**Kick-off: radio-controlled rotary tiller for orchards**

Our customers are contract growers who till between fruit trees and in greenhouses. Their drivers walk stooped under branches behind hand-held machines. They want a machine steered by radio from a few metres away. They run their own fleets and mend them in their own sheds, often with one mechanic. We plan 300 machines a year.

**Size and ground**
- It must pass a 1.4 m gap and go under branches at 1.15 m, with its covers shut. It may be 3 m long, so that it turns on the headland.
- Mass is at most 1,100 kg, and mean ground pressure at most 35 kPa.
- It meets mud, dust, prunings, stones and rain.

**Work**
- It tills at least 0.85 m wide and 100 mm deep in one pass. With the tool raised, the blades clear the ground by 180 mm.
- Heavy soil asks for 700 N m at the rotor. The drive on each side must carry 500 N m at its driving axle.
- The slowest forward speed is at most 2 km/h. Between plots it does at least 5 km/h.
- It works four hours without a stop for energy. There is no mains supply in the rows.

**Safety and care**
- A lost radio signal or a pressed stop button must stop rotor and travel. The machine must then hold on a 15 degree slope without power.
- Guarding of the tool follows ISO 4254-5.
- Electrics are 12 V, to suit the fleet's chargers and spares.
- Worn blades must be changed in the row with hand tools.

Our own shop cuts, bends, welds, machines and paints metal, and assembles. Regular suppliers offer castings, forgings, gears, heat treatment, springs, plastics and rubber mouldings, plating, hydraulics and wiring.

**Design reasoning**

**Power and weight on soft ground**

I start with the rotor. Tilling at about 285 rpm, 700 N m is 21 kW, which nearly fixes the power source. If the average over a shift is 14 kW, four hours take 56 kWh. A battery at 0.15 kWh/kg would weigh about 370 kg. A single-cylinder diesel of 23.5 kW at 2,200 rpm weighs 208 kg with its flywheel, and burns about 17 l in that time. I take the diesel, bought with starter, alternator and gear pump.

I estimate the machine at 940 kg. At 35 kPa, four tyres would each need 0.066 m² of contact, which I can't fit beside an engine in this width. Tracks 165 mm wide with 1,040 mm on the ground give 940 × 9.81 / (2 × 0.165 × 1.04) = 27 kPa. A rubber track would run more quietly, but one cut from a stone scraps the whole band. I choose a bought steel conveyor chain of 80 mm pitch with two cleats on each link. That makes 180 cleats a machine and 54,000 a year, enough for a drop forging in C45. Rollers and idlers are cast iron with sealed bearings.

**Two tracks, one gearbox**

At slip, a track can pull about half the weight: 4.6 kN on a sprocket radius of 104.5 mm is 482 N m, so 500 N m is a fair limit. Hydrostatic motors would steer smoothly, but each needs about 157 cm³ a turn at 20 MPa, and clean oil whenever a grower opens it. I take spur gears and steering clutches. They lose little power, and a shed mechanic can see what is worn.

Three belts bring the engine's 102 N m to the input shaft as about 192 N m, at 1,170 rpm. First gear is 41/19 × 57/19 × 60/14 = 27.7 to 1. With 640 mm of track a turn that gives 1.6 km/h. Third, at 8.0 to 1, gives 5.6 km/h. Even third could put 192 × 8.0 / 2 = 768 N m on each side, so the ground slips first. Gears are case-hardened 16MnCr5, hobbed; those that slide into mesh have pointed teeth. The housing is two sand-cast iron halves, because it needs bosses and bores on many centres. Its dowel holes are reamed through both halves together.

On the steering shaft, a spring presses a pinion with three dogs into each face of the reduction gear. A 25 mm hydraulic cylinder draws one out by 12 mm to free that track. A spring-applied brake of 500 N m sits inboard of each sprocket. It turns the machine, and holds it when pressure is gone.

The main clutch sits in the driven pulley. Nine springs press with 4.1 kN, and two faces at 79 mm mean radius with friction 0.4 hold 260 N m. New, that exceeds the engine's torque, and still slips if the rotor jams; worn by 3 mm it holds only 186 N m, so less wear must be allowed.

**A tiller that lifts without disturbing its drive**

A jointed shaft to the tiller would need length and would swing through 52 degrees. Instead the tiller pivots on a 70 mm cross tube, and the cross shaft runs on that same axis. The first chain's centre distance therefore never changes. It runs in an oil casing from 13 to 22 teeth. A duplex chain, 11 to 19, goes down the right-hand side to the rotor. A chain case in the middle would be narrower overall, but would leave an untilled ridge. The side case puts the total width at 1,235 mm.

Power take-off and chains multiply torque by 35/25 × 22/13 × 19/11 = 4.09. The clutch slips at 260 × 4.09 = 1,063 N m on the rotor. If one blade tip at 245 mm takes all of it, that is 4.3 kN. Its two M12 bolts, 32 mm apart, then see about 26 kN on the worse one, or 310 MPa in shear. I specify class 10.9. The 24 blades are bent and hardened alloy steel, each held by two bolts.

One 50 mm cylinder lifts the tiller by pulling. At 9.5 MPa its rod side gives 12.8 kN. With 165 kg of tiller and 30 kg of clinging soil at 440 mm, I need 842 N m when the arm is level. The cylinder's lever is 229 mm raised and 151 mm at the bottom, so it gives at least 1.9 kN m. A regulator at 6 l/min makes a full lift last 2.4 s, and a priority valve keeps pressure for the brakes. A skid sets the working depth.

**Frame, skin and controls**

Two 40 × 80 × 4 mm box rails join the track plates to a pair of 10 mm cheeks. The cheeks are slotted from behind, so that the finished gearbox and tiller slide in. At 300 a year, laser-cut and bent sheet needs no press tools. Hood and nose are curved both ways, so I vacuum-form them, 3 mm thick. The hood is PC-ABS and the nose ABS.

Engine, hydraulics, bearings, chains, belts, brakes, lamps and the paired radio are bought. A 12 V, 60 Ah battery feeds the starter by its own leads. The driver board sits in a sealed box on the rear deck. Hoses run along both sides of the engine, with those on the left outside the belt guard. The clutch hose passes the cheek through a 20 × 60 mm slot, and the brake hoses stay inboard, away from the cleats.

Without current, the valves open the clutch, draw the power take-off out of mesh and drain the brakes, while the fuel solenoid stops the engine. The stop button and a lost signal both end in that state.

**Putting it together and taking it apart**

The frame is welded first, then gets its wheels. The gearbox is built up in its right half lying on its side. Two 40 mm holes let an anvil back the shafts while the left bearings are pressed on, and end caps close them. Gearbox, tracks, tiller, take-off chain, valves and engine follow. The clutch cylinder goes on after the belts, because endless belts must pass it. For service, the hood tips forward by nearly 65 degrees, and slots in the engine plate let the engine slide to tension the belts.

**Check against the brief**

- Width: met, 1,235 mm (limit 1,400). Height: met, 1,005 mm (limit 1,150) at the float of the cooling water.
- Length: met, 2,610 mm (limit 3,000), and under 2.8 m with the rear flap swung right back.
- Mass: 940 kg is an estimate, to be weighed. Ground pressure: 27 kPa on that estimate, to be confirmed with it.
- Tilled width: met over the outer blades, 979 mm (850 asked); whether the uncut 41 mm between discs crumble is to be tested. The tracks span 1,000, so about 10 mm of print remains at each edge.
- Depth: met, about 120 mm (100 asked) on the skid. Raised clearance: met, 218 mm (180 asked) under the blades.
- Rotor torque: not shown. The engine gives 192 × 4.09 = 785 N m before losses. Belt, gear and chain losses, together with what the tracks draw, must stay under 11%. Belts lose about 5%, the gears and each chain 2%, so nothing is left for the tracks: the rotor needs a larger sprocket.
- Track torque: the engine can give each track 768 N m before losses even in third. The life of gears and dogs at 500 N m is to be tested. Full rotor and full track torque together ask for about 25 kW in first, so the driver must ease off.
- Speeds: met, 1.6 (at most 2) and 5.6 km/h (at least 5).
- Slope: met for the brakes. Each side needs 940 × 9.81 × sin 15° × 0.1045 / 2 = 125 N m of its 500. The open water hopper is to be tested on the slope.
- Stop on lost signal, mud, dust, prunings and rain: to be tested.
- Four hours' running: fuel use is to be tested. A quarter of the fuel's heat boils off over 50 l of water, and the hopper holds under 16 l, so it needs a radiator.
- Guarding to ISO 4254-5: not shown. To the side, 108 mm of the blades' circle lies bare behind the side plates, which must reach further back, and lower in front of the rotor, where blades lie bare too.
- 12 V electrics: met. Blade change with hand tools: to be tested. Two bolts hold each blade, but the raised tiller has no prop of its own: only oil holds its 165 kg over whoever changes them, and a stand can sink or tip in tilled soil. Before release it must get a mechanical lock that holds it up without oil pressure. The model still lacks this lock.

Some weak spots stay open. The belts carry 7.8 kW each, with little to spare. The input shaft's left bearing and the rear end of each track plate's weld have thin margins too. All three must be worked out before release. The idlers have no recoil spring, so a stone in the track loads the chain directly; each idler must get one. A worn cleat has to be drilled off its rivets. The gearbox flange hangs about 109 mm above the ground, lower than the raised blades; growers must say whether that is enough.

design.py (build123d, millimetres) builds the pieces and their assembly, and ends with product, the parts list, where each made piece names the folder of its shop programs. Its other words: bodies: what moves as one, the first standing still; joins: how the copies of a body hold; joints: a tree, each at 0 in the pose drawn; after: joints that move first; holds_by: the pair that keeps a setting, or hand, or load; stops: copies that meet at the end of a range; loops: pins that close a linkage; couples: gears, screws, belts and cables; followers: pushed along until they touch; rolls: how it runs on the floor; springs: their two ends; cables: drawn only; order: each copy with the way it comes from, and how far; show: about six seconds of the product at work; stands: false if it is held, hung or bolted down; along: threaded on before the wire is fixed; slings: cloth or cord fast to two bodies; digs: goes into the ground; yearly: how many are made in a year; spec: the ratings, loads, sizes and flows of such a product; turn: leaves its place by turning; aside: pushed off its place meanwhile; drives: what moves each axis; tools: tool points with their payload; tolerances: datums, sizes and fits that matter, by piece. Part 1 of 6:

FILE: design.py
"""Radio-controlled steel-track orchard tiller: diesel, three-speed gearbox with steering clutches, lifting rotary tiller.

The nose points to -y; +x is the machine's own left. A place given by two numbers is (y, z).
"""

import functools
import math

from build123d import *


def toward(centre, reach, angle):
    return centre[0] + reach * math.cos(math.radians(angle)), centre[1] + reach * math.sin(math.radians(angle))


def bearing_of(a, b):
    """The angle at which b lies from a."""
    return math.degrees(math.atan2(b[1] - a[1], b[0] - a[0]))


def circle_of(reach, count, first=0, centre=(0, 0)):
    return [toward(centre, reach, first + 360 * k / count) for k in range(count)]


def plus(a, b):
    return a[0] + b[0], a[1] + b[1]


def minus(a, b):
    return a[0] - b[0], a[1] - b[1]


def lean(height, degrees):
    return height * math.tan(math.radians(degrees))


def steps(start, *runs):
    """One side of a turned section, as (radius, z): from start, each run is (diameter, where it ends); a third number is its diameter there, if it tapers."""
    points = []
    for diameter, end, *taper in runs:
        points += [(diameter / 2, start), ([diameter, *taper][-1] / 2, end)]
        start = end
    return points


def section(outside, bore=(), edge=0.5):
    """The half section between an outside and a bore, with its square outer edges chamfered."""
    corners = [*outside, *(bore[::-1] or [(0, outside[-1][1]), (0, outside[0][1])])]
    corners = [p for p, q in zip(corners, corners[1:] + corners[:1]) if p != q]
    points = []
    for a, b, c in zip(corners[-1:] + corners, corners, corners[1:] + corners[:1]):
        before, after = math.dist(a, b), math.dist(b, c)
        turn = ((b[0] - a[0]) * (c[1] - b[1]) - (b[1] - a[1]) * (c[0] - b[0])) / before / after
        if turn > 0.99 and b[0] > 0 and min(before, after) > 2 * edge > 0:
            points += [toward(b, edge, bearing_of(b, a)), toward(b, edge, bearing_of(b, c))]
        else:
            points.append(b)
    return [(round(r, 4), round(z, 4)) for r, z in points]


def pitch_radius(pitch, teeth):
    return pitch / 2 / math.sin(math.pi / teeth)


def spline_size(teeth):
    """Outside of a splined shaft, and the bore of its hub before broaching."""
    return SPLINE_MODULE * (teeth + 2), SPLINE_MODULE * (teeth - 2) + 0.1


def meshing(turn, teeth, other_teeth, direction):
    """How far a gear is turned to mesh with one that is turned by turn and has it in that direction."""
    return (direction + 180 + ((direction - turn) * teeth + 180) / other_teeth) % (360 / other_teeth)


# Standard parts
SIDES = (1, -1)  # left, right
PITCHES = {3: 0.5, 4: 0.7, 5: 0.8, 6: 1, 8: 1.25, 10: 1.5, 12: 1.75, 14: 2, 16: 2, 20: 2.5}
CLEAR = {3: 3.4, 4: 4.5, 5: 5.5, 6: 6.6, 8: 9, 10: 11, 12: 13.5, 14: 15.5, 16: 17.5, 20: 22}
HEXAGONS = {4: (7, 2.8, 3.2), 6: (10, 4, 5.2), 8: (13, 5.3, 6.8), 10: (16, 6.4, 8.4), 12: (18, 7.5, 10.8), 14: (21, 8.8, 12.8), 16: (24, 10, 14.8), 20: (30, 12.5, 18)}  # flats, head, nut
BEARINGS = {6204: (20, 47, 14, 28.6), 6205: (25, 52, 15, 33.6), 6206: (30, 62, 16, 40), 6208: (40, 80, 18, 53), 7206: (30, 62, 16, 40),  # bore, outside, width, inner ring
            1208: (40, 80, 18, 53.6), 22208: (40, 80, 23, 53), "NJ207": (35, 72, 17, 48), "NJ1007": (35, 62, 14, 44.5)}
RIVET_NUT = 3  # its body is this much wider than its thread
TIGHT = 0.01  # a k6 journal stands this much over its bearing's bore
RUN_OUT = 14  # the neck that a hob needs beside a spline
PRESSURE_ANGLE = 20
SPLINE_MODULE, SPLINE_PLAY = 1.25, 0.16  # involute splines, hobbed on the shaft and broached in the hub

# Frame
FRAME_TOP = 340
RAIL = (40, 80, 4)  # wide, high, wall
RAIL_IN, RAIL_OUT = 310, 350
RAIL_MID = FRAME_TOP - RAIL[1] / 2
FRAME_FRONT, RAIL_REAR = -690, 600
CROSS_Y = -420
FLAT_BOX = (60, 40, 3)  # engine bearers and bridges
BEARER_YS, BEARER_TOP = (-330, 230), 190
BRIDGE_YS, BRIDGE_TOP = (435, 830), 750
TRACK_PLATE = 8
CHEEK_IN, CHEEK = 300, 10  # the plates that carry axle and tiller
AXLE_NECK, AXLE_BOLTS = 76, [toward((0, 0), 58, a) for a in (60, 120, 240, 300)]
AXLE_PINS, SHIM = [toward((0, 0), 58, a) for a in (150, 210)], 1.5  # the pins set the gearbox upright; each shim is picked to suit the welded frame
CLUTCH_HOSE, HOSE_HOLE, HOSE_SLOT = (544, 455), 20, 60  # the clutch hose crosses the cheek aslant, in a slot
PIVOT = (930, 415)  # the tiller swings about its cross tube
TUBE_D, BUSH_SPIGOT = 70, 84
BUSH_BOLTS = [toward((0, 0), 62, a) for a in (60, 150, 210, 300)]
LIFT_X, LIFT_BASE, LIFT_PIN, LIFT_FORK, LIFT_LUG = -228, (BRIDGE_YS[0], 674), 20, 32, 10
HOOD_X = -26  # hood and bumper stand off the middle, away from the flywheel
BUMPER_FRONT, BUMPER_HALF, BUMPER_CORNER, BUMPER_SHEET, DECK_SHEET = -910, 252, (34, 46), 5, 4
BUMPER_HOLES, BUMPER_HOLE_Z = (-140, -70, 70, 140), 302
HINGE_BOLTS = [(HOOD_X + x, 322) for x in (-31, 31)]
BATTERY, BATTERY_AT = (242, 175, 190), (-70, -765)  # case L2
STRAP_BOLTS = [(BATTERY_AT[0] + side * (BATTERY[0] / 2 + 22), BATTERY_AT[1]) for side in SIDES]
TRAY_SHEET = 5
TANK_AT, VALVES_AT = (-150, -535), (110, -546)
TANK_BOLTS = [plus(TANK_AT, (x, y)) for x in (-112, 112) for y in (-55, 55)]
VALVE_BOLTS = [plus(VALVES_AT, (x, y)) for x in (-35, 35) for y in (-80, 80)]
ENGINE_X, CRANK = -49, (-170, 385)
ENGINE_PLATE = 10
ENGINE_BOLTS = [(ENGINE_X + x, CRANK[0] + y) for x in (-95, 95) for y in (-80, 280)]
POST_FEET = [(240, CROSS_Y, 1), (-268, CROSS_Y, -1), (302, 360, 1), (-302, 360, -1)]  # x and y of each guard post, and the way its foot points
POST_HOLE = 28
COVER_BOLTS = [(x, y) for x in (-260, 260) for y in (BRIDGE_YS[0] + 16, BRIDGE_YS[1])]
DASH_BOLTS = [(HOOD_X + x, BRIDGE_YS[0] - 8) for x in (-220, 0, 220)]

# Tracks
TRACK_X = 417.5
LINK, TRACK_TEETH = 80, 8
TOP_LINKS, RAMP_LINKS, GROUND_LINKS = 18, 4, 13
CHAIN_ROLLER, CHAIN_BAR, WING_FACE, WING = 28, 4, 20, (66, 120)  # WING: along and across the chain
CLEAT = (165, 28, 12)
RIVET_X, RIVET, RIVET_HEAD = 43, 6, 10.5
PIN_RADIUS = pitch_radius(LINK, TRACK_TEETH)
PIN_Z = WING_FACE + CLEAT[2]
WHEEL_Y = TOP_LINKS * LINK / 2
RAMP_TOP = toward((WHEEL_Y, 0), PIN_RADIUS, -45)
RAMP = math.degrees(math.acos((RAMP_TOP[0] - GROUND_LINKS * LINK / 2) / (RAMP_LINKS * LINK)))
AXLE_Z = PIN_Z + RAMP_LINKS * LINK * math.sin(math.radians(RAMP)) - RAMP_TOP[1]
AXLE, IDLER = (WHEEL_Y, AXLE_Z), (-WHEEL_Y, AXLE_Z)
IDLER_R, ROLLER_R = LINK / 2 / math.tan(math.pi / TRACK_TEETH) + WING_FACE - CHAIN_BAR, 75
ROLLER_Z = CLEAT[2] + CHAIN_BAR + ROLLER_R
ROLLER_Y = GROUND_LINKS * LINK / 2 - lean(ROLLER_Z - PIN_Z, RAMP / 2)
ROLLERS = [(ROLLER_Y * k / 3, ROLLER_Z) for k in (-3, -1, 1, 3)]
CARRIER = (LINK / 2, AXLE_Z + PIN_RADIUS + WING_FACE - CHAIN_BAR - ROLLER_R)  # under the top run
WHEEL_WIDE, RIM_WIDE, WHEEL_SEAT = 110, 23, 23
WHEEL_X = TRACK_X - WHEEL_WIDE / 2
WHEEL_BEARINGS = (WHEEL_SEAT - BEARINGS[6205][2], WHEEL_WIDE - WHEEL_SEAT)
WHEEL_GAP = WHEEL_X - RAIL_OUT - TRACK_PLATE
WHEEL_AXLE_TOP = WHEEL_BEARINGS[1] + BEARINGS[6205][2]
WHEEL_BORE = steps(0, (51.98, WHEEL_SEAT), (45, WHEEL_WIDE - WHEEL_SEAT), (51.98, WHEEL_WIDE))
WHEEL_COLLAR = section(steps(-WHEEL_GAP, (48, 4), (33, WHEEL_BEARINGS[0])), steps(-WHEEL_GAP, (25.2, WHEEL_BEARINGS[0])))
WHEEL_SPACER = section(steps(WHEEL_SEAT, (32, WHEEL_BEARINGS[1])), steps(WHEEL_SEAT, (26, WHEEL_BEARINGS[1])))
SLIDER, JACK_Z, TAKE_UP = (45, -20, 45), 29, (42, 8)  # SLIDER: long, bottom, top; TAKE_UP: forward, back
TONGUE = (8.5, 25, 3)
NOSE_RIB, NOSE_RIB_GAP = (25, 12), 2  # wide, high: they stiffen the track plate over and under the slider
WHEEL_WASHER, WHEEL_THREAD = (21, 44, 8), 31  # DIN 7349; the axle nuts are tightened to 250 N m
RAIL_SLEEVE = (32, 3, RAIL[0] - 2 * RAIL[2] - 0.2)  # diameter, wall, length
SPROCKET_SHEET, SPROCKET_TIP, SPROCKET_PILOT = 20, 114, 70
SPROCKET_BOLTS = circle_of(52, 4, 22.5)


def wheel_section(radius):
    """Twin rims that run on the chain's wings, with a groove for its bars and a hollow in each face."""
    hollow = [(36, 0), (38, 12), (radius - 13, 12), (radius - 11, 0)]
    half = [*hollow, (radius, 0), (radius, RIM_WIDE), (radius - 12, RIM_WIDE + 2), (39, RIM_WIDE + 4), (34, RIM_WIDE + 9)]
    return section([*half, *[(r, WHEEL_WIDE - z) for r, z in half[::-1]]], WHEEL_BORE, 1)


def wheel_axle_neck(longer):
    return 1 - WHEEL_GAP - TRACK_PLATE - longer


def wheel_axle_section(longer):
    """The thread is M20; the head is the hexagon bar's own."""
    neck = wheel_axle_neck(longer)
    return section(steps(neck - 4 - WHEEL_THREAD, (20, neck - 4), (16.4, neck), (24.98, WHEEL_AXLE_TOP), (29.6, WHEEL_AXLE_TOP + 1), (35, WHEEL_AXLE_TOP + 11)), edge=1)


def chain_pins():
    """The track chain's pins, from the top of the sprocket forward and round."""
    foot = (GROUND_LINKS * LINK / 2, PIN_Z)
    rear = [*(toward(foot, k * LINK, RAMP) for k in range(1, RAMP_LINKS + 1)), *(toward(AXLE, PIN_RADIUS, a) for a in (0, 45))]
    top = [(WHEEL_Y - k * LINK, AXLE_Z + PIN_RADIUS) for k in range(TOP_LINKS + 1)]
    ground = [(k * LINK - foot[0], PIN_Z) for k in range(GROUND_LINKS + 1)]
    return [*top, *[(-y, z) for y, z in rear[::-1]], *ground, *rear]


# Gearbox. Three speeds and reverse: 27.7, 16.8, 8.0 and 38.5 to 1; power take-off 1.4 to 1.
MODULE, FINAL_MODULE, FINAL_SHIFT, BACKLASH = 3, 4, 0.3, 0.15
GEAR_WIDE, SHIFT = 16, 19  # SHIFT: from neutral into mesh
PTO_TEETH, PTO_X, PTO_WIDE, PTO_SHIFT = (25, 35), -8, 20, 22  # sized for the engine's whole torque
POINT_START, POINT_SLOPE = 7.5, 0.45  # the pointing of sliding teeth begins so far under the pitch circle, and deepens outward
FIRST, SECOND, THIRD = (19, 41), (26, 34), (37, 23)  # on the input shaft, on the countershaft
REVERSE_TEETH, REDUCTION, FINAL = (25, 18), (19, 57), (14, 60)  # sized for the 500 N m at which a track slips
MAIN_SPLINE, END_SPLINE, AXLE_SPLINE, TILLER_SPLINE = 28, 22, 30, 26
SHAFT_GAP = MODULE * sum(FIRST) / 2
STACK, INPUT_WAY, PTO_WAY = 112, 150, 42.5  # the directions from shaft to shaft
STEER = toward(AXLE, FINAL_MODULE * sum(FINAL) / 2, STACK)
COUNTER = toward(STEER, MODULE * sum(REDUCTION) / 2, STACK)
INPUT = toward(COUNTER, SHAFT_GAP, INPUT_WAY)
PTO = toward(INPUT, SHAFT_GAP, PTO_WAY)
REVERSE_GAPS = MODULE * (FIRST[0] + REVERSE_TEETH[0]) / 2, MODULE * (FIRST[1] + REVERSE_TEETH[1]) / 2
REVERSE_WAY = INPUT_WAY + math.degrees(math.acos((SHAFT_GAP**2 + REVERSE_GAPS[1] ** 2 - REVERSE_GAPS[0] ** 2) / (2 * SHAFT_GAP * REVERSE_GAPS[1])))
REVERSE = toward(COUNTER, REVERSE_GAPS[1], REVERSE_WAY)
STEER_TURN = meshing(0, FINAL[1], FINAL[0], STACK)
COUNTER_TURN = meshing(STEER_TURN, REDUCTION[1], REDUCTION[0], STACK)
INPUT_TURN = meshing(COUNTER_TURN, FIRST[1], FIRST[0], INPUT_WAY)
PTO_TURN = meshing(INPUT_TURN, *PTO_TEETH, PTO_WAY)
SECOND_TURN = meshing(INPUT_TURN, *SECOND, INPUT_WAY + 180)
FIRST_X, OUTPUT_X, SECOND_X, THIRD_X, HIGH_X, REVERSE_X, FINAL_X = -48, -14, 15, 71, 34, -93, 25  # each gear's right-hand face
PLATE_GEAR = 25  # final and steering wheels are cut from plate
STEER_THROW, STEER_GROOVE, FORK_SHEET = 12, 51, 8
DOGS, DOG_REACH, DOG_LEAD = 3, 21, 1
WHEEL_SCREWS = circle_of(52, 4, 45)  # they hold the steering wheel down on the mill
DOG, DOG_POCKET, DOG_POCKET_DEEP = (6, 24), (7, 70), 10  # wide, and degrees between the centres of its ends: a dog has 46 degrees to drop in
STEER_ROD, PTO_ROD = toward(STEER, 56, 200), toward(PTO, 72, 0)
STEER_GUIDE, PTO_GUIDE = toward(STEER, 102, bearing_of(STEER, STEER_ROD)), toward(PTO, 70, 35)
GUIDE_HALF, FORK_HUB = 120, (25, 50)
SHIFT_RAILS, SHIFT_RAIL_D = [plus(INPUT, (y, 76)) for y in (-40, -14)], 16
DETENT_X, DETENT_BALL, DETENT_SEAT = -108, 8, 10.7
SENSOR_X, RAIL_FLAT, RAIL_END = 108, (10, 3), 134  # RAIL_FLAT: wide, deep; only in neutral does it lie under the rail's sensor, which then conducts
FORK_WIDE, FORK_TOP = 25, 91
CASE = [(AXLE, 130), (plus(AXLE, (-40, 390)), 30), (plus(AXLE, (-212, 390)), 30), (REVERSE, 54)]  # the room inside, at its floors
CASE_IN, CASE_WALL, CASE_BOSS, CASE_FLANGE, CASE_DRAFT, CASE_STOCK = 94, 8, 122, 14, 1.5, 2.5
LID_Z, LID_GASKET, LID_SHEET, LID_HALF = AXLE_Z + 436, 0.5, 6, 80
LID_YS = (AXLE[0] - 240, AXLE[0] - 14)
LID_BOLTS = [(side * 64, AXLE[0] + y) for side in SIDES for y in (-212, -126, -40)]
OIL_PLUGS = [plus(AXLE, (0, -112)), plus(AXLE, (0, 270))]  # drain and level, in the left half: countershaft, reverse idler and the input shaft's pinions dip
HOUSING_SPIGOT, HOUSING_BOLTS, HOUSING_PINS = 92, circle_of(58, 6), [toward((0, 0), 58, a) for a in (-30, 30)]
END_FLOAT = 0.3  # of each shaft's outer rings, in the left half
ANVIL_HOLE, CAPPED = 40, [INPUT, COUNTER]  # through the right half an anvil backs these shafts while their left bearings are pressed on
END_CAP, CAP_SEAT, CAP_LEAD = (47, 7, 2), 7.5, (1, 30)  # END_CAP: VK 47x7 in an H8 bore, and its wall; CAP_SEAT: deep; CAP_LEAD: deep, degrees
LEVER, FINGER, FINGER_SHEET, ROCKER = ((SHIFT_RAILS[0][0] + SHIFT_RAILS[1][0]) / 2, 745), 107, 12, (41.4, 32, 15)
LEVER_TILT = math.degrees(math.asin(SHIFT / FINGER))
LEVER_LEAN = math.degrees(math.asin((LEVER[0] - SHIFT_RAILS[0][0]) / FINGER / math.cos(math.radians(LEVER_TILT))))
LEVER_ROD, LEVER_START, LEVER_KNEE, LEVER_BEND, LEVER_ARM = 16, 45, 152, 40, 215
HANDLE_FROM, HANDLE_LONG, GRIP_FROM, GRIP_LONG = 169, 225, 261, 139  # along the lever's arm
TOWER = (50, 60, 4, 47)
GATE_SHEET, GATE_DEPTHS, GATE_XS = 8, (84, 90), (6.8, 23, 33)  # the gate's tongues: under the lever's pin; tip and post
CYLINDER_EARS, CLUTCH_EARS, CYLINDER_FLANGE, CYLINDER_BORE, PISTON, PISTON_ROD = 27, 38, 10, 25, 12, 16
NIPPLE = 28  # from a small cylinder's axis to the ends of its hose nipples
(MAIN_D, MAIN_BORE), END_D = spline_size(MAIN_SPLINE), spline_size(END_SPLINE)[0] - 0.2
JOURNAL, BEARING_OUT = 30 + TIGHT, CASE_IN + BEARINGS[6206][2]
CLUTCH_X, DISC_X, DISC_THICK, PLATE_BACK, COVER_X, RELEASE_X, CLUTCH_THROW = 128, 202, 8, 226, 248, 240, 3
PULLEY_SEATS = (CLUTCH_X + BEARINGS[7206][2], 176)  # the shoulder between the pulley's bearings; the middle belt runs over the outer one
PULLEY_CLIP = PULLEY_SEATS[1] + BEARINGS[7206][2]
PTO_BEARING_OUT, PTO_JOURNAL = CASE_IN + BEARINGS["NJ207"][2], 35 + TIGHT
PTO_SPROCKET_X, PTO_HUB = -154.5, 28
CASING_WAY = bearing_of(PTO, PIVOT)
CASING_HOLES = [(70, 14), (120, 14)]  # along and across the line from the power take-off to the pivot
CASING_BOLTS = [toward(toward(PTO, along, CASING_WAY), side * across, CASING_WAY + 90) for side in SIDES for along, across in CASING_HOLES]


def tip(teeth, module=MODULE, shift=0):
    return module * (teeth + 2 + 2 * shift)


def blank(start, *runs, spline=MAIN_SPLINE, bore=None):
    return section(steps(start, *runs), steps(start, (bore or spline_size(spline)[1], runs[-1][1])))


def spacer(bore, outside, long):
    return blank(0, (outside, long), bore=bore)


def tapped_end(size, end, depth):
    """A blind thread in a shaft's end at z = end; depth is negative if it goes down."""
    core = size - PITCHES[size]
    bottom = end + depth + math.copysign(4 * PITCHES[size], depth)
    hole = [(size / 2, end), (size / 2, end + depth), (core / 2, end + depth), (core / 2, bottom), (0, bottom + math.copysign(0.3 * core, depth))]
    return hole if depth > 0 else hole[::-1]


def necked(spline, end, way, diameter):
    """The runs of a shaft from a spline's end to a diameter beside it (way 1), or from that diameter to the spline (-1): a neck that fades out with no shoulder."""
    root = round(SPLINE_MODULE * (spline - 2.5) - 0.4)
    return [(root, end + 5), (root, end + RUN_OUT, diameter)] if way > 0 else [(diameter, end - RUN_OUT), (diameter, end - 5, root), (root, end)]


def shaft(start, *runs, low=None, high=None):
    """A stepped shaft; low and high: (size, depth) of a thread in that end."""
    end = runs[-1][1]
    return section(steps(start, *runs), [*(tapped_end(low[0], start, low[1]) if low else [(0, start)]), *(tapped_end(high[0], end, -high[1]) if high else [(0, end)])])


HIGH_SEAT, THIRD_BORE, REVERSE_SEAT, RING_BORE, REVERSE_BORE, PINION_BORE, WHEEL_BORE_D = 56.05, 56, 40.04, 40, 23, 25.06, 26  # ground
LOW_GEAR = blank(0, (tip(FIRST[0]), GEAR_WIDE))
HIGH_GEAR = blank(0, (tip(SECOND[0]), GEAR_WIDE), (62, GEAR_WIDE + 2), (HIGH_SEAT, 2 * GEAR_WIDE + 2))
THIRD_RING = blank(0, (tip(THIRD[0]), GEAR_WIDE), bore=THIRD_BORE)
PTO_PINION = blank(0, (tip(PTO_TEETH[0]), PTO_WIDE))
PTO_GEAR = blank(0, (tip(PTO_TEETH[1]), PTO_WIDE), (48, PTO_WIDE + FORK_SHEET + 0.5), (60, PTO_WIDE + 14))
FIRST_WHEEL = blank(-6, (46, 0), (tip(FIRST[1]), GEAR_WIDE), (46, OUTPUT_X - FIRST_X))
OUTPUT_PINION = blank(0, (tip(REDUCTION[0]), SECOND_X - OUTPUT_X))
SECOND_WHEEL = blank(0, (tip(SECOND[1]), GEAR_WIDE))
THIRD_WHEEL = blank(0, (tip(THIRD[1]), GEAR_WIDE), (46, CASE_IN - THIRD_X))
REVERSE_GEAR = blank(REVERSE_X, (REVERSE_SEAT, FIRST_X - 2 * SHIFT + GEAR_WIDE), (45, FIRST_X), (tip(REVERSE_TEETH[1]), FIRST_X + GEAR_WIDE), bore=REVERSE_BORE)
REVERSE_RING = blank(0, (tip(REVERSE_TEETH[0]), GEAR_WIDE), bore=RING_BORE)
REVERSE_OIL_HOLE = (5, -62)  # between the bushes
DOG_ENDS = (3.5, PLATE_GEAR / 2 + 0.5)
STEER_POCKET = 52  # the floor of the spring's pocket in the pinion
STEER_PINION = section(steps(DOG_ENDS[0], (48, DOG_ENDS[1]), (tip(FINAL[0], FINAL_MODULE, FINAL_SHIFT), STEER_GROOVE), (40, STEER_GROOVE + FORK_SHEET + 0.5), (48, 66)), steps(DOG_ENDS[0], (PINION_BORE, STEER_POCKET), (33, 66)))
COUNTER_SPACER = spacer(38, 46, THIRD_X - SECOND_X - GEAR_WIDE)
SEAL_SLEEVE = spacer(30.1, 38, CLUTCH_X - BEARING_OUT)
PTO_SLEEVE = spacer(35.1, 45, -PTO_SPROCKET_X - PTO_HUB - PTO_BEARING_OUT)
PULLEY_SPACER = spacer(30.1, 38, PULLEY_SEATS[1] - PULLEY_SEATS[0])
SEAT_X = CASE_IN - 6
SPRING_SEAT = blank(SEAT_X, (36, CASE_IN - 1), (27, CASE_IN), bore=20.2)
CENTRE_SPACER, AXLE_SPACER = spacer(40.4, 50, 2 * FINAL_X - 0.5), spacer(40.4, 50, 20)
END_WASHER, AXLE_WASHER = spacer(11, 42, 5), spacer(13.5, 50, 6)
CLIP_WIDE = 1.85
TILLER_D, AXLE_D = (spline_size(teeth)[0] - 0.2 for teeth in (TILLER_SPLINE, AXLE_SPLINE))
DISC_SPLINE, PTO_END_SPLINE, PTO_GEAR_SPLINE = (DISC_X + 6, DISC_X + 26), (PTO_SPROCKET_X + 1, -131), (-40, CASE_IN)
INPUT_SHAFT = shaft(-BEARING_OUT, (JOURNAL, -CASE_IN), (MAIN_D, PTO_X - CLIP_WIDE), (36, PTO_X), (MAIN_D, PTO_X + PTO_WIDE), (36, PTO_X + PTO_WIDE + CLIP_WIDE), (MAIN_D, CASE_IN),
                    (JOURNAL, PULLEY_CLIP), (28.6, PULLEY_CLIP + 1.6), (JOURNAL, PULLEY_CLIP + 4.5), (24, DISC_SPLINE[0]), (END_D, DISC_SPLINE[1]))
COUNTERSHAFT = shaft(-BEARING_OUT, (JOURNAL, -CASE_IN), (MAIN_D, CASE_IN), (JOURNAL, BEARING_OUT))
PTO_SHAFT = shaft(PTO_END_SPLINE[0], (TILLER_D, PTO_END_SPLINE[1]), *necked(TILLER_SPLINE, PTO_END_SPLINE[1], 1, PTO_JOURNAL), (PTO_JOURNAL, -CASE_IN), (42, -64), (42, PTO_GEAR_SPLINE[0] - RUN_OUT, 36.5),
                  *necked(MAIN_SPLINE, PTO_GEAR_SPLINE[0], -1, 36.5)[1:], (MAIN_D, CASE_IN), (JOURNAL, BEARING_OUT), low=(10, 22))
STEER_SHAFT = shaft(-CASE_IN - 14, (20 + TIGHT, -SEAT_X), (25, -PLATE_GEAR / 2), (WHEEL_BORE_D + 0.04, PLATE_GEAR / 2), (25, SEAT_X), (20 + TIGHT, CASE_IN + 14))
REVERSE_PIN = shaft(-140, (16, -116), (13, -112), (19.98, FIRST_X + GEAR_WIDE + 0.5), (30, FIRST_X + GEAR_WIDE + 5))
SHIFT_RAIL = section([(7.98, -136), *[(r, DETENT_X + k * SHIFT + z) for k in (-1, 0, 1) for r, z in ((7.98, -3), (5.73, -0.75), (5.73, 0.75), (7.98, 3))], (7.98, RAIL_END)], edge=1)
HANDLE_TUBE = (22, LEVER_ROD + 0.2)

# Half-axles
HOUSING_IN, HOUSING_OUT = FINAL_X + PLATE_GEAR + 20, 340
AXLE_SEATS = (HOUSING_IN + BEARINGS[6208][2], HOUSING_OUT - BEARINGS[6208][2])
HOUSING_FLANGE, HOUSING_SEAT = CASE_BOSS + 14, CHEEK_IN + CHEEK + SHIM
AXLE_HOUSING = section([*steps(HOUSING_IN, (HOUSING_SPIGOT - 0.05, CASE_BOSS), (140, HOUSING_FLANGE), (AXLE_NECK, HOUSING_FLANGE + 12)), *steps(HOUSING_FLANGE + 20, (70, CHEEK_IN - 10)), *steps(CHEEK_IN - 2, (AXLE_NECK, HOUSING_SEAT), (144, HOUSING_OUT))],
                       steps(HOUSING_IN, (79.98, AXLE_SEATS[0]), (62, AXLE_SEATS[0] + 8), (52, AXLE_SEATS[1]), (80, HOUSING_OUT)))
HUB_FACE, HUB_END = TRACK_X - SPROCKET_SHEET / 2, 414
HALF_AXLE = shaft(2, (AXLE_D, 56), (34, 68), (40 + TIGHT, AXLE_SEATS[0]), (45, AXLE_SEATS[1]), (40 + TIGHT, HOUSING_OUT + 2), (34, 354), (AXLE_D, HUB_END - 2), high=(12, 26))
DRUM_R, DRUM_RIM, DRUM_FLOOR = 80, 349, 379
BRAKE_DRUM = section([(26, HOUSING_OUT), (26, DRUM_RIM), (30, DRUM_RIM), (36, DRUM_FLOOR), (DRUM_R, DRUM_FLOOR), (DRUM_R, DRUM_RIM), (88, DRUM_RIM), (88, DRUM_FLOOR + 8), (65, DRUM_FLOOR + 8), (65, HUB_FACE), (SPROCKET_PILOT / 2, HUB_FACE), (SPROCKET_PILOT / 2, 426)],
                     steps(HOUSING_OUT, (42, HOUSING_OUT + 4), (spline_size(AXLE_SPLINE)[1], HUB_END), (53, 426)))
BRAKE_BOLTS, BRAKE_PLATE, BRAKE_CAN = circle_of(50, 4), 4, (26, 90, 88)  # BRAKE_CAN: diameter, length, and its distance from the axle
BRAKE_HOSE, BRAKE_NIPPLE, HOSE_BEND = plus(AXLE, (0, BRAKE_CAN[2])), 10, 45  # the nipple points inboard, into a hole in the cheek

# Belt drive and main clutch
BELT_XS, BELT_WIDE, BELT_HIGH, GROOVE_DEEP, GROOVE_FLANK = (165, 184, 203), 17, 11, 14, 19  # section B
ENGINE_PULLEY_R, CLUTCH_PULLEY_R, FLYWHEEL_X, PULLEY_END = 70, 129, 151, 216


def grooved(radius):
    floor = BELT_WIDE / 2 - lean(GROOVE_DEEP, GROOVE_FLANK)
    return [(radius - deep, x + z) for x in BELT_XS for deep, z in ((0, -BELT_WIDE / 2), (GROOVE_DEEP, -floor), (GROOVE_DEEP, floor), (0, BELT_WIDE / 2))]


ENGINE_PULLEY = section([(ENGINE_PULLEY_R, FLYWHEEL_X), *grooved(ENGINE_PULLEY_R), (ENGINE_PULLEY_R, PULLEY_END)], steps(FLYWHEEL_X, (40.05, FLYWHEEL_X + 14), (92, PULLEY_END)))
PULLEY_BOLTS = circle_of(33, 4)
PULLEY_BACK, PULLEY_WEB = 152, 184
PULLEY_HOLLOW = [(45, PULLEY_BACK), (50, PULLEY_WEB), (100, PULLEY_WEB), (105, PULLEY_BACK)]
CLUTCH_PULLEY = section([*steps(CLUTCH_X - 4, (84, PULLEY_BACK)), *PULLEY_HOLLOW, (CLUTCH_PULLEY_R, PULLEY_BACK), *grooved(CLUTCH_PULLEY_R), (CLUTCH_PULLEY_R, COVER_X)],
                        steps(CLUTCH_X - 4, (61.98, PULLEY_SEATS[0]), (54, PULLEY_SEATS[1]), (61.98, DISC_X), (192, COVER_X)))
PRESSURE_PLATE = section(steps(DISC_X + DISC_THICK, (186, PLATE_BACK), (80, RELEASE_X + 20)), steps(DISC_X + DISC_THICK, (66, RELEASE_X - 2), (61.98, RELEASE_X + BEARINGS[7206][2]), (54, RELEASE_X + 20)))
STUD_END, STUD_FLATS, DRAW_BOLT = RELEASE_X + 28, (24, 8), 80  # STUD_FLATS: across, long
RELEASE_STUD = shaft(RELEASE_X - 4, (38, RELEASE_X), (JOURNAL, RELEASE_X + BEARINGS[7206][2]), (29, STUD_END), high=(10, 18))
CLUTCH_WEAR = 3  # spare stroke for the linings
CLUTCH_BODY, PLUNGER_END, DRAW_WASHER = 52, 15, 7  # the draw bolt floats 3.5 all round in the hollow plunger
DRAW_COLLAR = (10.5, 25, 4)  # DIN 7349: it keeps the plunger on the bolt, with 0.3 of end play
COLLAR_X = STUD_END + HEXAGONS[10][2]
PLUNGER_START = COLLAR_X + DRAW_COLLAR[2] + 0.3 - CHEEK_IN - CHEEK
CLUTCH_SPRINGS, CLUTCH_PINS, CLUTCH_BOLTS = circle_of(70, 9), circle_of(70, 3, 20), circle_of(105.5, 6, 30)
CLUTCH_COVER, SPRING_POCKET, POCKET_D = 8, 8, 25
# Coil springs: wire, outside, active coils, free length, fitted length
CLUTCH_SPRING = (3.5, 24, 4, 40.5, COVER_X - PLATE_BACK + SPRING_POCKET)  # nine press with 4.1 kN: 260 N m, for the engine's 192
STEER_SPRING = (3, 32, 4, 56, SEAT_X - STEER_POCKET)  # shot-peened
DETENT_SPRING = (1.4, 8, 16, 57, round(LID_Z - 12 - SHIFT_RAILS[0][1] - DETENT_SEAT - 3.04, 2))

INPUT_SPLINES = [(MAIN_SPLINE, -CASE_IN, CASE_IN), (END_SPLINE, *DISC_SPLINE)]
PTO_SPLINES = [(MAIN_SPLINE, *PTO_GEAR_SPLINE), (TILLER_SPLINE, *PTO_END_SPLINE)]
AXLE_SPLINES = [(AXLE_SPLINE, 2, 56), (AXLE_SPLINE, 354, HUB_END - 2)]
NOTCH = (12.5, -2)  # in a shift rail: wide, and its floor from the axis
FORK_XS = (FIRST_X + GEAR_WIDE / 2, HIGH_X + 1.5 * GEAR_WIDE + 2)
FORK_SEATS, DIMPLE = (FORK_XS[0] - SHIFT, FORK_XS[1]), (4.2, 4.8)  # for the forks' screws; DIMPLE: diameter, depth
FORK_CLEAR = {True: (25.5, 34), False: (46, 61)}  # low and high fork: radius that the cheeks keep off, floor of the slot
FILLER = (0, AXLE[0] - 95)
STEER_FORK_X, PTO_FORK_X = STEER_GROOVE + 0.25, PTO_X + PTO_WIDE + 0.25

# Engine, of the ZS1130 class: 23.5 kW at 2200 rpm. Its origin is the middle of the crankshaft
ENGINE_BASE = BEARER_TOP + ENGINE_PLATE - CRANK[1]
FLYWHEEL_D, FLYWHEEL_WIDE = 425, 80
ENGINE_FEET = [minus(p, (ENGINE_X, CRANK[0])) for p in ENGINE_BOLTS]
FUEL_CAP, FUNNEL, FLOAT = (0, 80), (0, 400), (-17, 370)
FUNNEL_FLOOR, FLOAT_TOP = 420, 620
STARTER, PUMP_X = (-232, 90), -165

# Tiller, drawn part raised. A 16AH chain (13 to 22) and a duplex one (11 to 19) turn the rotor at 285 rpm. If it jams, belts and clutch slip.
LIFT_STROKE, LIFT_UP, LIFT_WORK = 180, 82, 86  # from where it is drawn, the rod goes in by LIFT_UP, and out by LIFT_WORK to set the skid down
ROTOR = toward(PIVOT, 440, -15)
SIDE_IN, SIDE_SHEET, END_SHEET, PANEL = 554, 8, 6, 3
SIDE_OUT, BEAM_HALF = SIDE_IN + SIDE_SHEET, SIDE_IN - END_SHEET
HEAD_R, HEAD_FLANGE, HEAD_COVER = 90, 14, 4
HEAD_BOLTS = [toward(PIVOT, 78, a) for a in (75, 135, 195, 255)]
END_BOLTS = [(1073, 548), (1073, 516), (1210, 555), (1270, 585)]
BEAM, BEAM_AT = (70, 70, 4), (1130, 525)
BEAM_TOP, BEAM_FOOT, BEAM_FRONT, BEAM_REAR = BEAM_AT[1] + BEAM[1] / 2, BEAM_AT[1] - BEAM[1] / 2, BEAM_AT[0] - BEAM[0] / 2, BEAM_AT[0] + BEAM[0] / 2
TOP_SLOPE = 25
TOP_KNEE = (BEAM_REAR, BEAM_TOP + PANEL / 2)
TOP_PANEL = [(BEAM_FRONT + 15, TOP_KNEE[1]), TOP_KNEE, toward(TOP_KNEE, 152, TOP_SLOPE)]
FRONT_PANEL = [(BEAM_AT[0] + 10, BEAM_FOOT - PANEL / 2), (BEAM_FRONT + 15, BEAM_FOOT - PANEL / 2), (1040, 362), (1012, 352)]
TUBE_END, TUBE_STARTS, ARM_X, ARM_SHEET = SIDE_IN - 27, (250, 164), CHEEK_IN + CHEEK + 1, 8  # TUBE_STARTS: left, right
MAST_PIN, LUG_X, LUG_BOLT = (1045, 614), -388, (1200, 603)
LIFT_DRAWN, LIFT_BARREL = math.dist(LIFT_BASE, MAST_PIN), LIFT_STROKE + 100
LIFT_PORTS = (48, LIFT_BARREL - 34)
LIFT_FOOT, LIFT_ARM = math.dist(PIVOT, LIFT_BASE), math.dist(PIVOT, MAST_PIN)
LIFT_RANGE = [-LIFT_UP, LIFT_STROKE - LIFT_UP]
LIFT_ANGLES = [math.degrees(math.acos((LIFT_FOOT**2 + LIFT_ARM**2 - (LIFT_DRAWN + out) ** 2) / (2 * LIFT_FOOT * LIFT_ARM))) for out in (0, *LIFT_RANGE)]
LIFT_SWINGS = [LIFT_ANGLES[0] - angle for angle in LIFT_ANGLES[:0:-1]]  # blades 145 deep, and 215 clear of the ground
LIFT_WIDE = LIFT_FORK + 2 * LIFT_LUG
FLAP = [(1304, 680), (1322, 634), (1510, 580), (1625, 420), (1640, 270), (1675, 235)]  # behind its upstand
FLAP_PIVOT, FLAP_HALF, FLAP_SWING, FLAP_PIN, PEG_REACH, PEG_WAY = (1328, 617), SIDE_IN - 1, 42, 16, 70, -36
FLAP_PEG = toward(FLAP_PIVOT, PEG_REACH, PEG_WAY)
FLAP_PAD = (25, 30, 6)
CHAIN_PITCH, CHAIN_BUSH, CHAIN_PLATE, TEETH_WIDE, ROW_PITCH = 25.4, 15.88, 24, 15, 32.6  # ISO 606, 16AH
PTO_SPROCKETS, SIDE_SPROCKETS, CROSS_HUB, SIDE_HUB = (13, 22), (11, 19), 36.5, 56
PTO_SPROCKET, LARGE_SPROCKET = (PTO_SPROCKETS[0], TILLER_SPLINE, PTO_HUB), (PTO_SPROCKETS[1], TILLER_SPLINE, CROSS_HUB, 1, 10)
SMALL_SPROCKET, ROTOR_SPROCKET = ((teeth, AXLE_SPLINE, SIDE_HUB, 2) for teeth in SIDE_SPROCKETS)
# A leaf spring pushes each chain's slack run in, 225 from the small sprocket
SAG, TENSION_AT, TENSION_OFF = 40, 225, 22.5
TENSION_LEAF, TENSION_BEND, TENSION_SLOPE, TENSION_FREE = (30, 1.5), 60, 19, 10  # wide, thick; its crest's radius; degrees
TENSION_LUG, TENSION_SEAT, TENSION_SCREWS = (32, 40, 8), -7, (-134, -120)
CASING = [((0, 0), 72), ((math.dist(PTO, PIVOT), 0), 110)]  # the oil bath of the chain from the power take-off, in two halves
CASING_WIDE, CASING_PILLAR, CASING_PLUG = 43, 14, (12, 80)
CASING_SEAL = (87, TUBE_D + 6.4, TUBE_D - 1.2)  # rim, groove, bore
CASING_FACE = CASE_BOSS + CASING_WIDE + 2 * PANEL
SIDE_CHAIN_X = -625  # the outer face of its sprockets
CASE_GASKET, CHAIN_FLANGE, CHAIN_CASE_END = 0.5, 8, 659
CHAIN_CASE = [(PIVOT, 65), (ROTOR, 98)]
CHAIN_CASE_X = SIDE_OUT + CASE_GASKET + CHAIN_FLANGE
SKID, SKID_XS, SKID_SHEET = [(1196, 226), (1236, 188), (1385, 178), (1455, 228)], (-655, -579), 6

# Rotor
ROTOR_TUBE, ROTOR_HALF = (75, 6), 470
DISC_XS, DISC_D, DISC_SHEET, DISC_TWIST = [170 * (k - 2.5) for k in range(6)], 216, 8, 75
BLADE_SHEET, BLADE_BOLTS, BLADE_SHANK = 6, (58, 90), 42  # BLADE_SHANK: the angle at which it leaves the rotor
BLADE_BOLT = (12, 35)  # thread, length; tightened to 110 N m
BLADE_KNEE, BLADE_BEND, BLADE_TOE, BLADE_WIDE, BLADE_BEVEL, BLADE_LAND = 225, 80, 58, 58, 22, 1
BLADE_EDGE = [(78, 90), (BLADE_KNEE - 26, BLADE_WIDE)]
HUB_BOLTS = circle_of(56, 4, 30)
ROTOR_BEARING, ROTOR_JOURNAL, ROTOR_SEAL = SIDE_IN - BEARINGS[22208][2], 40 + TIGHT, (50, 68, 8)
IDLE_BEARING = (ROTOR_BEARING + SIDE_IN - BEARINGS[1208][2]) / 2  # it floats 2.5 each way in its hub
ROTOR_HUB = section(steps(505, (92, SIDE_IN - 16), (140, SIDE_IN)), steps(505, (52, ROTOR_BEARING - 9), (ROTOR_SEAL[1], ROTOR_BEARING), (80, SIDE_IN)))
STUB_RUNS = (ROTOR_HALF - 40, (ROTOR_TUBE[0] - 2 * ROTOR_TUBE[1] - 0.3, ROTOR_HALF), (ROTOR_TUBE[0] - 2, ROTOR_HALF + 8))
SPLINE_START, SPLINE_END = -SIDE_CHAIN_X - SIDE_HUB + 5, -SIDE_CHAIN_X - 2
DRIVE_END = (*necked(AXLE_SPLINE, SPLINE_START, -1, ROTOR_JOURNAL), (AXLE_D, SPLINE_END))
IDLE_STUB = shaft(*STUB_RUNS, (ROTOR_SEAL[0], IDLE_BEARING), (ROTOR_JOURNAL, IDLE_BEARING + BEARINGS[1208][2] - 1))
DRIVE_STUB = shaft(*STUB_RUNS, (ROTOR_SEAL[0], ROTOR_BEARING), *DRIVE_END, high=(10, 22))
CROSS_FACE = -PTO_SPROCKET_X - TEETH_WIDE  # of the large sprocket
CROSS_START, CROSS_NECK, CROSS_SEAT = CROSS_FACE + 1, CROSS_FACE + CROSS_HUB - RUN_OUT, CROSS_FACE + CROSS_HUB + BEARINGS["NJ1007"][2]
CROSS_SHAFT = shaft(CROSS_START, (TILLER_D, CROSS_NECK), *necked(TILLER_SPLINE, CROSS_NECK, 1, PTO_JOURNAL), (PTO_JOURNAL, CROSS_SEAT), (42, ROTOR_BEARING - 24), (42, ROTOR_BEARING - 10, 48), (48, ROTOR_BEARING),
                    *DRIVE_END, low=(10, 22), high=(10, 22))
CROSS_SPLINES = [(TILLER_SPLINE, CROSS_START, CROSS_NECK), (AXLE_SPLINE, SPLINE_START, SPLINE_END)]
CHAIN_SPACER = spacer(40.2, 49, -SIDE_CHAIN_X - SIDE_HUB - SIDE_IN)
RIGHT_TUBE = section(steps(TUBE_STARTS[1], (TUBE_D, TUBE_END)), steps(TUBE_STARTS[1], (61.98, CROSS_SEAT), (54, TUBE_END)))
TUBE_FLANGE = section(steps(TUBE_END - 7, (80, TUBE_END - 2), (90, SIDE_IN - HEAD_FLANGE), (2 * HEAD_R, SIDE_IN)), steps(TUBE_END - 7, (TUBE_D + 0.3, TUBE_END), (64, ROTOR_BEARING), (80, SIDE_IN)))
BUSH_FACE = CHEEK_IN - 10
PIVOT_BUSH = section(steps(BUSH_FACE, (152, CHEEK_IN), (BUSH_SPIGOT, CHEEK_IN + CHEEK)), steps(BUSH_FACE, (TUBE_D + 0.3, CHEEK_IN + CHEEK)))
LIFT_SHANK = LIFT_WIDE - 0.2  # the nut grips the fork and lands on the pin's shoulder before the eye is pinched
LIFT_THREAD = (-LIFT_SHANK - 4, -LIFT_SHANK - 23)
LIFT_BOLT = section(steps(LIFT_THREAD[1], (16, LIFT_THREAD[0]), (13, -LIFT_SHANK), (LIFT_PIN - 0.05, 0), (29.6, 1), (35, 10)))
FLAP_STUD = section(steps(0, (FLAP_PIN, 20)), edge=1)

# Hood and nose. Their x is measured from HOOD_X.
# The inside is lofted through arches that fan from level at the nose to upright at the rear:
# crown (y, z), foot (y, z), half width at foot and shoulder, rise of the crown, corner radius.
ARCHES = [
    ((-884, 335), (-630, 300), 251, 243, 16, 75),
    ((-890, 410), (-630, 375), 252, 245, 17, 72),
    ((-891, 490), (-629, 435), 253, 246, 18, 70),
    ((-886, 570), (-627, 483), 254, 247, 20, 70),
    ((-866, 650), (-624, 520), 254, 247, 24, 72),
    ((-830, 730), (-619, 548), 255, 246, 29, 72),
    ((-784, 798), (-611, 570), 256, 245, 29, 68),
    ((-732, 844), (-598, 586), 258, 243, 25, 62),
    ((-658, 875), (-575, 597), 262, 244, 25, 62),
    ((-562, 895), (-525, 603), 279, 254, 29, 70),
    ((-445, 908), (-435, 605), 294, 270, 34, 85),
    ((-345, 914), (-340, 605), 296, 275, 36, 90),
    ((-245, 918), (-245, 605), 296, 275, 36, 92),
    ((-150, 921), (-150, 605), 296, 275, 36, 93),
    ((-55, 923), (-55, 605), 296, 275, 36, 94),
    ((40, 924), (40, 605), 296, 273, 34, 94),
    ((135, 924), (135, 605), 295, 270, 32, 93),
    ((230, 924), (235, 605), 293, 266, 31, 91),
    ((325, 923), (335, 605), 291, 262, 29, 89),
    ((420, 921), (435, 605), 288, 257, 27, 86),
]
SHELL = 3
NOSE_FOOT, NOSE_TOP, NOSE_REAR, SEAM, HOOD_FOOT, HOOD_REAR = 350, 838, -660, 1, 646, 400
FUEL_WINDOW, WATER_WINDOW = ((ENGINE_X - HOOD_X, CRANK[0] + FUEL_CAP[1] - 5), 152), ((ENGINE_X - HOOD_X, CRANK[0] + FUNNEL[1]), 160, 150)
RIM_FOOT, RIM_DRAFT, RIM_BEND, NOSE_DIMPLE = 907, 6, 4, (32, 20, 4)  # the windows' edges are turned down; NOSE_DIMPLE: mouth, floor, depth
RIM_TRIM = lean(SHELL, RIM_DRAFT)  # the wells' floors are routed out
LAMP = [(82, 613, 7), (92, 748, 200), (239.5, 846, 40), (240.5, 613, 44)]  # (x, z, radius)
REFLECTOR = [(112, 636, 6), (120, 740, 150), (220, 815, 10), (218, 636, 14)]
INDICATOR, INDICATOR_FOOT, BULB, LAMP_BACK = (187, 762), 730, (160, 700), -695
INDICATOR_RINGS, BEZEL = (36, 48, 60, 72, 84), (7, 10)
UPPER_WINDOW = [(53, 613, 8), (56, 700, 200), (109, 802, 8)]
LOWER_WINDOW, LOWER_RIB_END = (402, 541, -790), -830  # bottom, top, and how far back it reaches
GRILLE_SHEET, SLOT, SLOT_PITCH, SLOT_ROWS = 1.5, (6, 26), 20, 18
GRILLE_RIB = (3, 5, 3)  # thick, deep, its notches' depth: the grilles' corrugations are notched strips, welded on
LOWER_RIBS, UPPER_RIBS = [404 + 37 * k for k in range(4)], {130: (72, 122, 172), 170: (222,), 204: (272,)}  # z; length: how far up the grille

# The steel frame under them
SHELL_GAP, FRAME_SHEET = 7, 2
HOOD_PANEL = [(242.5, -778), (242.5, -570), (274, -425), (263.5, 386)]  # (x, y)
GRILLE_Y, GRILLE_X, GRILLE_ZS = -878.85, HOOD_PANEL[0][0] - (FRAME_SHEET + GRILLE_SHEET) / 2, (352, 585)
LOWER_GRILLE = [(-GRILLE_X, -745), (-GRILLE_X, -855, 58), (-80, GRILLE_Y, 300), (80, GRILLE_Y, 300), (GRILLE_X, -855, 58), (GRILLE_X, -745)]
UPPER_GRILLE = [(GRILLE_Y + GRILLE_SHEET, 550), (GRILLE_Y + GRILLE_SHEET, 590, 6), (-834, 705, 300), (-751, 815)]
NOSE_SCREWS, SIDE_SCREWS = [(-40, 562), (40, 562)], [(-690, 440), (-690, 600), (-640, 690), (-350, 745), (360, 745)]

RIB_Y, RIB_FOOT = HOOD_PANEL[-1][1], 850
HINGE, BARREL, HINGE_EYE, LEAF, HOOD_SWING = (-921, 352), (12, 72), 14, 5, 65  # BARREL: diameter, length
DASH_Y, LATCH, LATCH_THROW, BUFFER, BUFFER_X = 404, (0, 886), 20, 25, 150
KEY_AT, STOP_AT, DASH_HOLE = (-110, 800), (110, 800), (-200, 790)
GUARDS = {1: (306, 275), -1: (-338, -327)}  # x at the foot and at the top
GUARD_ZS, GUARD_YS, GUARD_SHELF, POST_BAR = (530, 735), (-440, 400), 75, (30, 5)
BELT_GUARD = (-350, 280, 385)  # its front edge, its foot, and the top of the gap that the hoses pass
DECK_HALF = 305

# Hydraulics and electrics
TANK, VALVES = (200, 136, 210), (100, 220, 70)
ACCUMULATOR, ACCUMULATOR_AT = (96, 120), (25, 50)  # on the valve stack's front face
VALVE_YS = [28 * (k - 3) for k in range(7)]  # lift, clutch, left and right steering, power take-off, left and right brake
POLES = [plus(BATTERY_AT, (side * 95, 60)) for side in SIDES]  # plus, minus
STRAP, BATTERY_FLOOR = (25, 3), FRAME_TOP + FRAME_SHEET
BOX, BOX_AT, BOX_WALL, BOX_LID = (200, 190, 62), (-160, 700), 3, 8
BOX_FLOOR = BRIDGE_TOP + FRAME_SHEET
BOX_BOLTS = [plus(BOX_AT, (x, y)) for x in (-110, 110) for y in (-60, 60)]
BOX_POSTS = [(x, y) for x in (-91, 91) for y in (-86, 86)]
GLANDS, GLAND_Z = [28 * (k - 2.5) for k in range(6)], 32
LOOM_HOLE = (-160, 500)
BOARD, BOARD_AT, BOARD_Z = (160, 100, 1.6), (0, -12), 12  # BOARD_AT, BOARD_Z: in the box
BOARD_HOLES = [(x, y) for x in (-75, 32.5, 75) for y in (-45, 45)]
TERMINAL_XS, TERMINAL_Y = (-61, -66, -13, 47.6, 64.5), -43  # plus, minus, and the middles of the valve, engine and lamp blocks
RADIO_PLUG, THROTTLE_PLUG, SENSOR_PLUG = (-33, 34), (70, 4), (70, 22)
RECEIVER, RECEIVER_AT = (54, 32, 15), (-20, 66)


# Sketches and features that many pieces share


def half_section(points):
    with BuildSketch(Plane.XZ) as half:
        Polygon(*points, align=None)
    return half.sketch


def turned(points):
    with BuildPart() as piece:
        revolve(half_section(points), Axis.Z)
    return piece.part


def corner_arc(a, b, c, radius):
    """Start, middle and end of the arc that rounds the corner at b."""
    half = (bearing_of(b, c) - bearing_of(b, a) + 180) % 360 / 2 - 90
    reach = radius / math.tan(math.radians(abs(half)))
    return toward(b, reach, bearing_of(b, a)), toward(b, math.hypot(reach, radius) - radius, bearing_of(b, a) + half), toward(b, reach, bearing_of(b, c))


def outline(*corners, plane=Plane.XY):
    """A polygon; a corner with a third number is rounded by it."""
    runs = [corner_arc(a, b, c, b[2]) if len(b) > 2 and b[2] else (b[:2],) for a, b, c in zip(corners[-1:] + corners, corners, corners[1:] + corners[:1])]
    with BuildSketch(plane) as shape:
        with BuildLine():
            for run, following in zip(runs, runs[1:] + runs[:1]):
                if len(run) > 1:
                    ThreePointArc(*run)
                if math.dist(run[-1], following[0]) > 1e-6:
                    Line(run[-1], following[0])
        make_face()
    return shape.sketch


def folded(path, thickness, radius, plane=Plane.XY):
    """The section of a bent sheet whose middle follows path; a third number is a bend's own inner radius."""
    ways = [bearing_of(a, b) for a, b in zip(path, path[1:])]
    faces = []
    for hand in (1, -1):
        faces.append([])
        for point, before, after in zip(path, ways[:1] + ways, ways + ways[-1:]):
            bend = (after - before + 180) % 360 - 180
            inner = point[2] if len(point) > 2 else radius
            corner = toward(point, thickness / 2 / math.cos(math.radians(bend / 2)), before + bend / 2 + 90 * hand)
            faces[-1].append((*corner, inner + thickness * (bend * hand < 0) if bend else 0))
    return outline(*faces[1], *faces[0][::-1], plane=plane)


def tangents(circles, grow=0):
    """The straight runs round circles (centre, radius), which are listed anticlockwise."""
    runs = []
    for (a, r), (b, s) in zip(circles, circles[1:] + circles[:1]):
        out = bearing_of(a, b) - math.degrees(math.acos((r - s) / math.dist(a, b)))
        runs.append((toward(a, r + grow, out), toward(b, s + grow, out), out))
    return runs


def wrapped(circles, grow=0, plane=Plane.XY):
    """The outline that a string takes round circles; one with a negative radius presses on it from outside."""
    runs = tangents(circles, grow)
    with BuildSketch(plane) as shape:
        with BuildLine():
            for (centre, radius), (_, arrive, before), (leave, end, after) in zip(circles, runs[-1:] + runs, runs):
                ThreePointArc(arrive, toward(centre, radius + grow, before + ((after - before) % 360 - 360 * (radius < 0)) / 2), leave)
                Line(leave, end)
        make_face()
    return shape.sketch


def discs(diameter, centres, plane=Plane.XY):
    with BuildSketch(plane) as shape:
        with Locations(*centres):
            Circle(diameter / 2)
    return shape.sketch


def oblong(x0, x1, y0, y1, radius=0, plane=Plane.XY):
    return outline((x0, y0, radius), (x1, y0, radius), (x1, y1, radius), (x0, y1, radius), plane=plane)


def level(z):
    return Plane.XY.offset(z)


def drill(diameter, centres, plane=Plane.XY, depth=None):
    """Holes along the plane's normal in the piece being built: right through, or from the plane to a depth."""
    extrude(discs(diameter, centres, plane if depth else plane.offset(-2000)), amount=depth or 4000, mode=Mode.SUBTRACT)


def tap_blind(size, centres, plane, depth):
    """Tapped holes that go in against the plane's normal, drilled three pitches deeper."""
    drill(size, centres, plane, -depth)
    drill(size - PITCHES[size], centres, plane, -depth - 3 * PITCHES[size])


def box_tube(wide, high, wall, length):
    with BuildPart() as tube:
        with BuildSketch():
            RectangleRounded(wide, high, 1.5 * wall)
            RectangleRounded(wide - 2 * wall, high - 2 * wall, 0.5 * wall, mode=Mode.SUBTRACT)
        extrude(amount=length)
    return tube.part


def flank(module, teeth, shift, thicker, radii):
    """(radius, half the tooth's angle) along an involute tooth."""
    angle = math.radians(PRESSURE_ANGLE)
    base = module * teeth / 2 * math.cos(angle)
    at_base = (math.pi / 2 + 2 * shift * math.tan(angle) + thicker / module) / teeth + math.tan(angle) - angle
    rolls = [math.acos(min(base / r, 1)) for r in radii]
    return [(r, math.degrees(at_base - math.tan(roll) + roll)) for r, roll in zip(radii, rolls)]


def tooth_gaps(module, teeth, shift=0, backlash=0, plane=Plane.XY):
    """What the hob takes from a blank; a tooth stands on +x."""
    root, tip = module * (teeth / 2 - 1.25 + shift), module * (teeth / 2 + 1.1 + shift)
    start = max(root, module * teeth / 2 * math.cos(math.radians(PRESSURE_ANGLE)))
    side = flank(module, teeth, shift, -backlash, [root] + [start + (tip - start) * f for f in (0, 0.4, 1)])
    right, left = ([toward((0, 0), r, hand * (half - 180 / teeth)) for r, half in side] for hand in (1, -1))
    with BuildSketch() as gap:
        with BuildLine():
            for points in (right, left):
                ThreePointArc(*points[1:])
                if start > root:
                    Line(*points[:2])
            ThreePointArc(right[0], (root, 0), left[0])
            Polyline(right[-1], (tip + module, 0), left[-1])
        make_face()
    return [plane * Rot(0, 0, (k + 0.5) * 360 / teeth) * gap.face() for k in range(teeth)]


def spline_hole(teeth, turn=0):
    outside, bore = spline_size(teeth)
    side = flank(SPLINE_MODULE, teeth, 0, SPLINE_PLAY, [bore / 2 - 0.1, SPLINE_MODULE * teeth / 2, outside / 2 + 0.15])
    return [toward((0, 0), r, turn + 360 * k / teeth + hand * half) for k in range(teeth) for hand in (-1, 1) for r, half in side[::-hand]]


def hob(module, teeth, start, end, shift=0, backlash=0):
    extrude(Sketch(tooth_gaps(module, teeth, shift, backlash, level(start))), amount=end - start, dir=(0, 0, 1), mode=Mode.SUBTRACT)


def broach(teeth, turn=0):
    with BuildSketch(level(-500)) as hole:
        Polygon(*spline_hole(teeth, turn), align=None)
    extrude(hole.sketch, amount=1000, mode=Mode.SUBTRACT)


def roller_gaps(pitch, teeth, seat, plane=Plane.XY):
    """The gaps of a chain sprocket: a seat for the roller, and flanks struck from its neighbours. A gap lies on +x."""
    here, ahead = circle_of(pitch_radius(pitch, teeth), teeth)[:2]
    way = bearing_of(ahead, here)
    low, middle, high = (toward(ahead, pitch - seat, way + swing) for swing in (0, 20, 40))
    with BuildSketch() as gap:
        with BuildLine():
            for hand in (1, -1):
                ThreePointArc(*[(x, hand * y) for x, y in (low, middle, high)])
            ThreePointArc(low, (here[0] - seat, 0), (low[0], -low[1]))
            Polyline(high, (high[0] + seat, 0), (high[0], -high[1]))
        make_face()
    return Sketch([plane * Rot(0, 0, k * 360 / teeth) * gap.face() for k in range(teeth)])


def along_x(x, place=(0, 0), turn=0, way=1):
    """Lays a piece's z along x (way: 1 or -1), and its x along y, turned about the machine's x."""
    return Location(Plane((x, *place), x_dir=(0, *toward((0, 0), 1, turn)), z_dir=(way, 0, 0)))


def along_y(x, y, z, way=1):
    return Location(Plane((x, y, z), x_dir=(1, 0, 0), z_dir=(0, way, 0)))


def along_z(x, y, z, way=1):
    return Location(Plane((x, y, z), x_dir=(1, 0, 0), z_dir=(0, 0, way)))


def both_sides(x, places=((0, 0),), turn=0, way=1):
    """The left copies, then the right ones, with z outward (way: -1 inward)."""
    return [along_x(side * x, place, turn, side * way) for side in SIDES for place in places]


def both_plates(x, thickness):
    """Two like plates, drawn in y and z, whose inner faces lie at +x and -x."""
    return [along_x(x), along_x(-x - thickness)]


def placed(piece, places):
    return [place * piece for place in places]


# Standard parts


def hexagon(flats, start, end):
    edge = 0.06 * flats
    with BuildPart() as head:
        with BuildSketch(level(start)):
            RegularPolygon(flats / 2, 6, major_radius=False)
        extrude(amount=end - start)
        revolve(half_section([(0, start), (flats / 2 - 0.1, start), (0.6 * flats, start + edge), (0.6 * flats, end - edge), (flats / 2 - 0.1, end), (0, end)]), Axis.Z, mode=Mode.INTERSECT)
    return head.part


def shank(size, length):
    return half_section([(0, -length), (size / 2 - 0.6, -length), (size / 2, 0.6 - length), (size / 2, 0), (0, 0)])


@functools.cache
def make_bolt(size, length):
    """ISO 4017."""
    with BuildPart() as bolt:
        add(hexagon(HEXAGONS[size][0], 0, HEXAGONS[size][1]))
        revolve(shank(size, length), Axis.Z)
    return bolt.part


@functools.cache
def make_nut(size, locking=False):
    """ISO 4032, or ISO 10511 with its nylon ring."""
    flats, _, high = HEXAGONS[size]
    with BuildPart() as nut:
        add(hexagon(flats, 0, high))
        if locking:
            revolve(half_section([(0, high), (0.47 * flats, high), (0.4 * flats, high + 0.3 * size), (0, high + 0.3 * size)]), Axis.Z)
        drill(size, [(0, 0)])
    return nut.part


@functools.cache
def make_button_screw(size, length):
    """ISO 7380."""
    head, high = 0.875 * size, 0.55 * size
    with BuildPart() as screw:
        revolve(half_section([(0, 0), (head, 0), (head, 0.15 * high), (0.9 * head, 0.4 * high), (0.65 * head, 0.78 * high), (0.4 * head, high), (0, high)]), Axis.Z)
        revolve(shank(size, length), Axis.Z)
        with BuildSketch(level(high)):
            RegularPolygon(size / 3, 6, major_radius=False)
        extrude(amount=-0.6 * high, mode=Mode.SUBTRACT)
    return screw.part
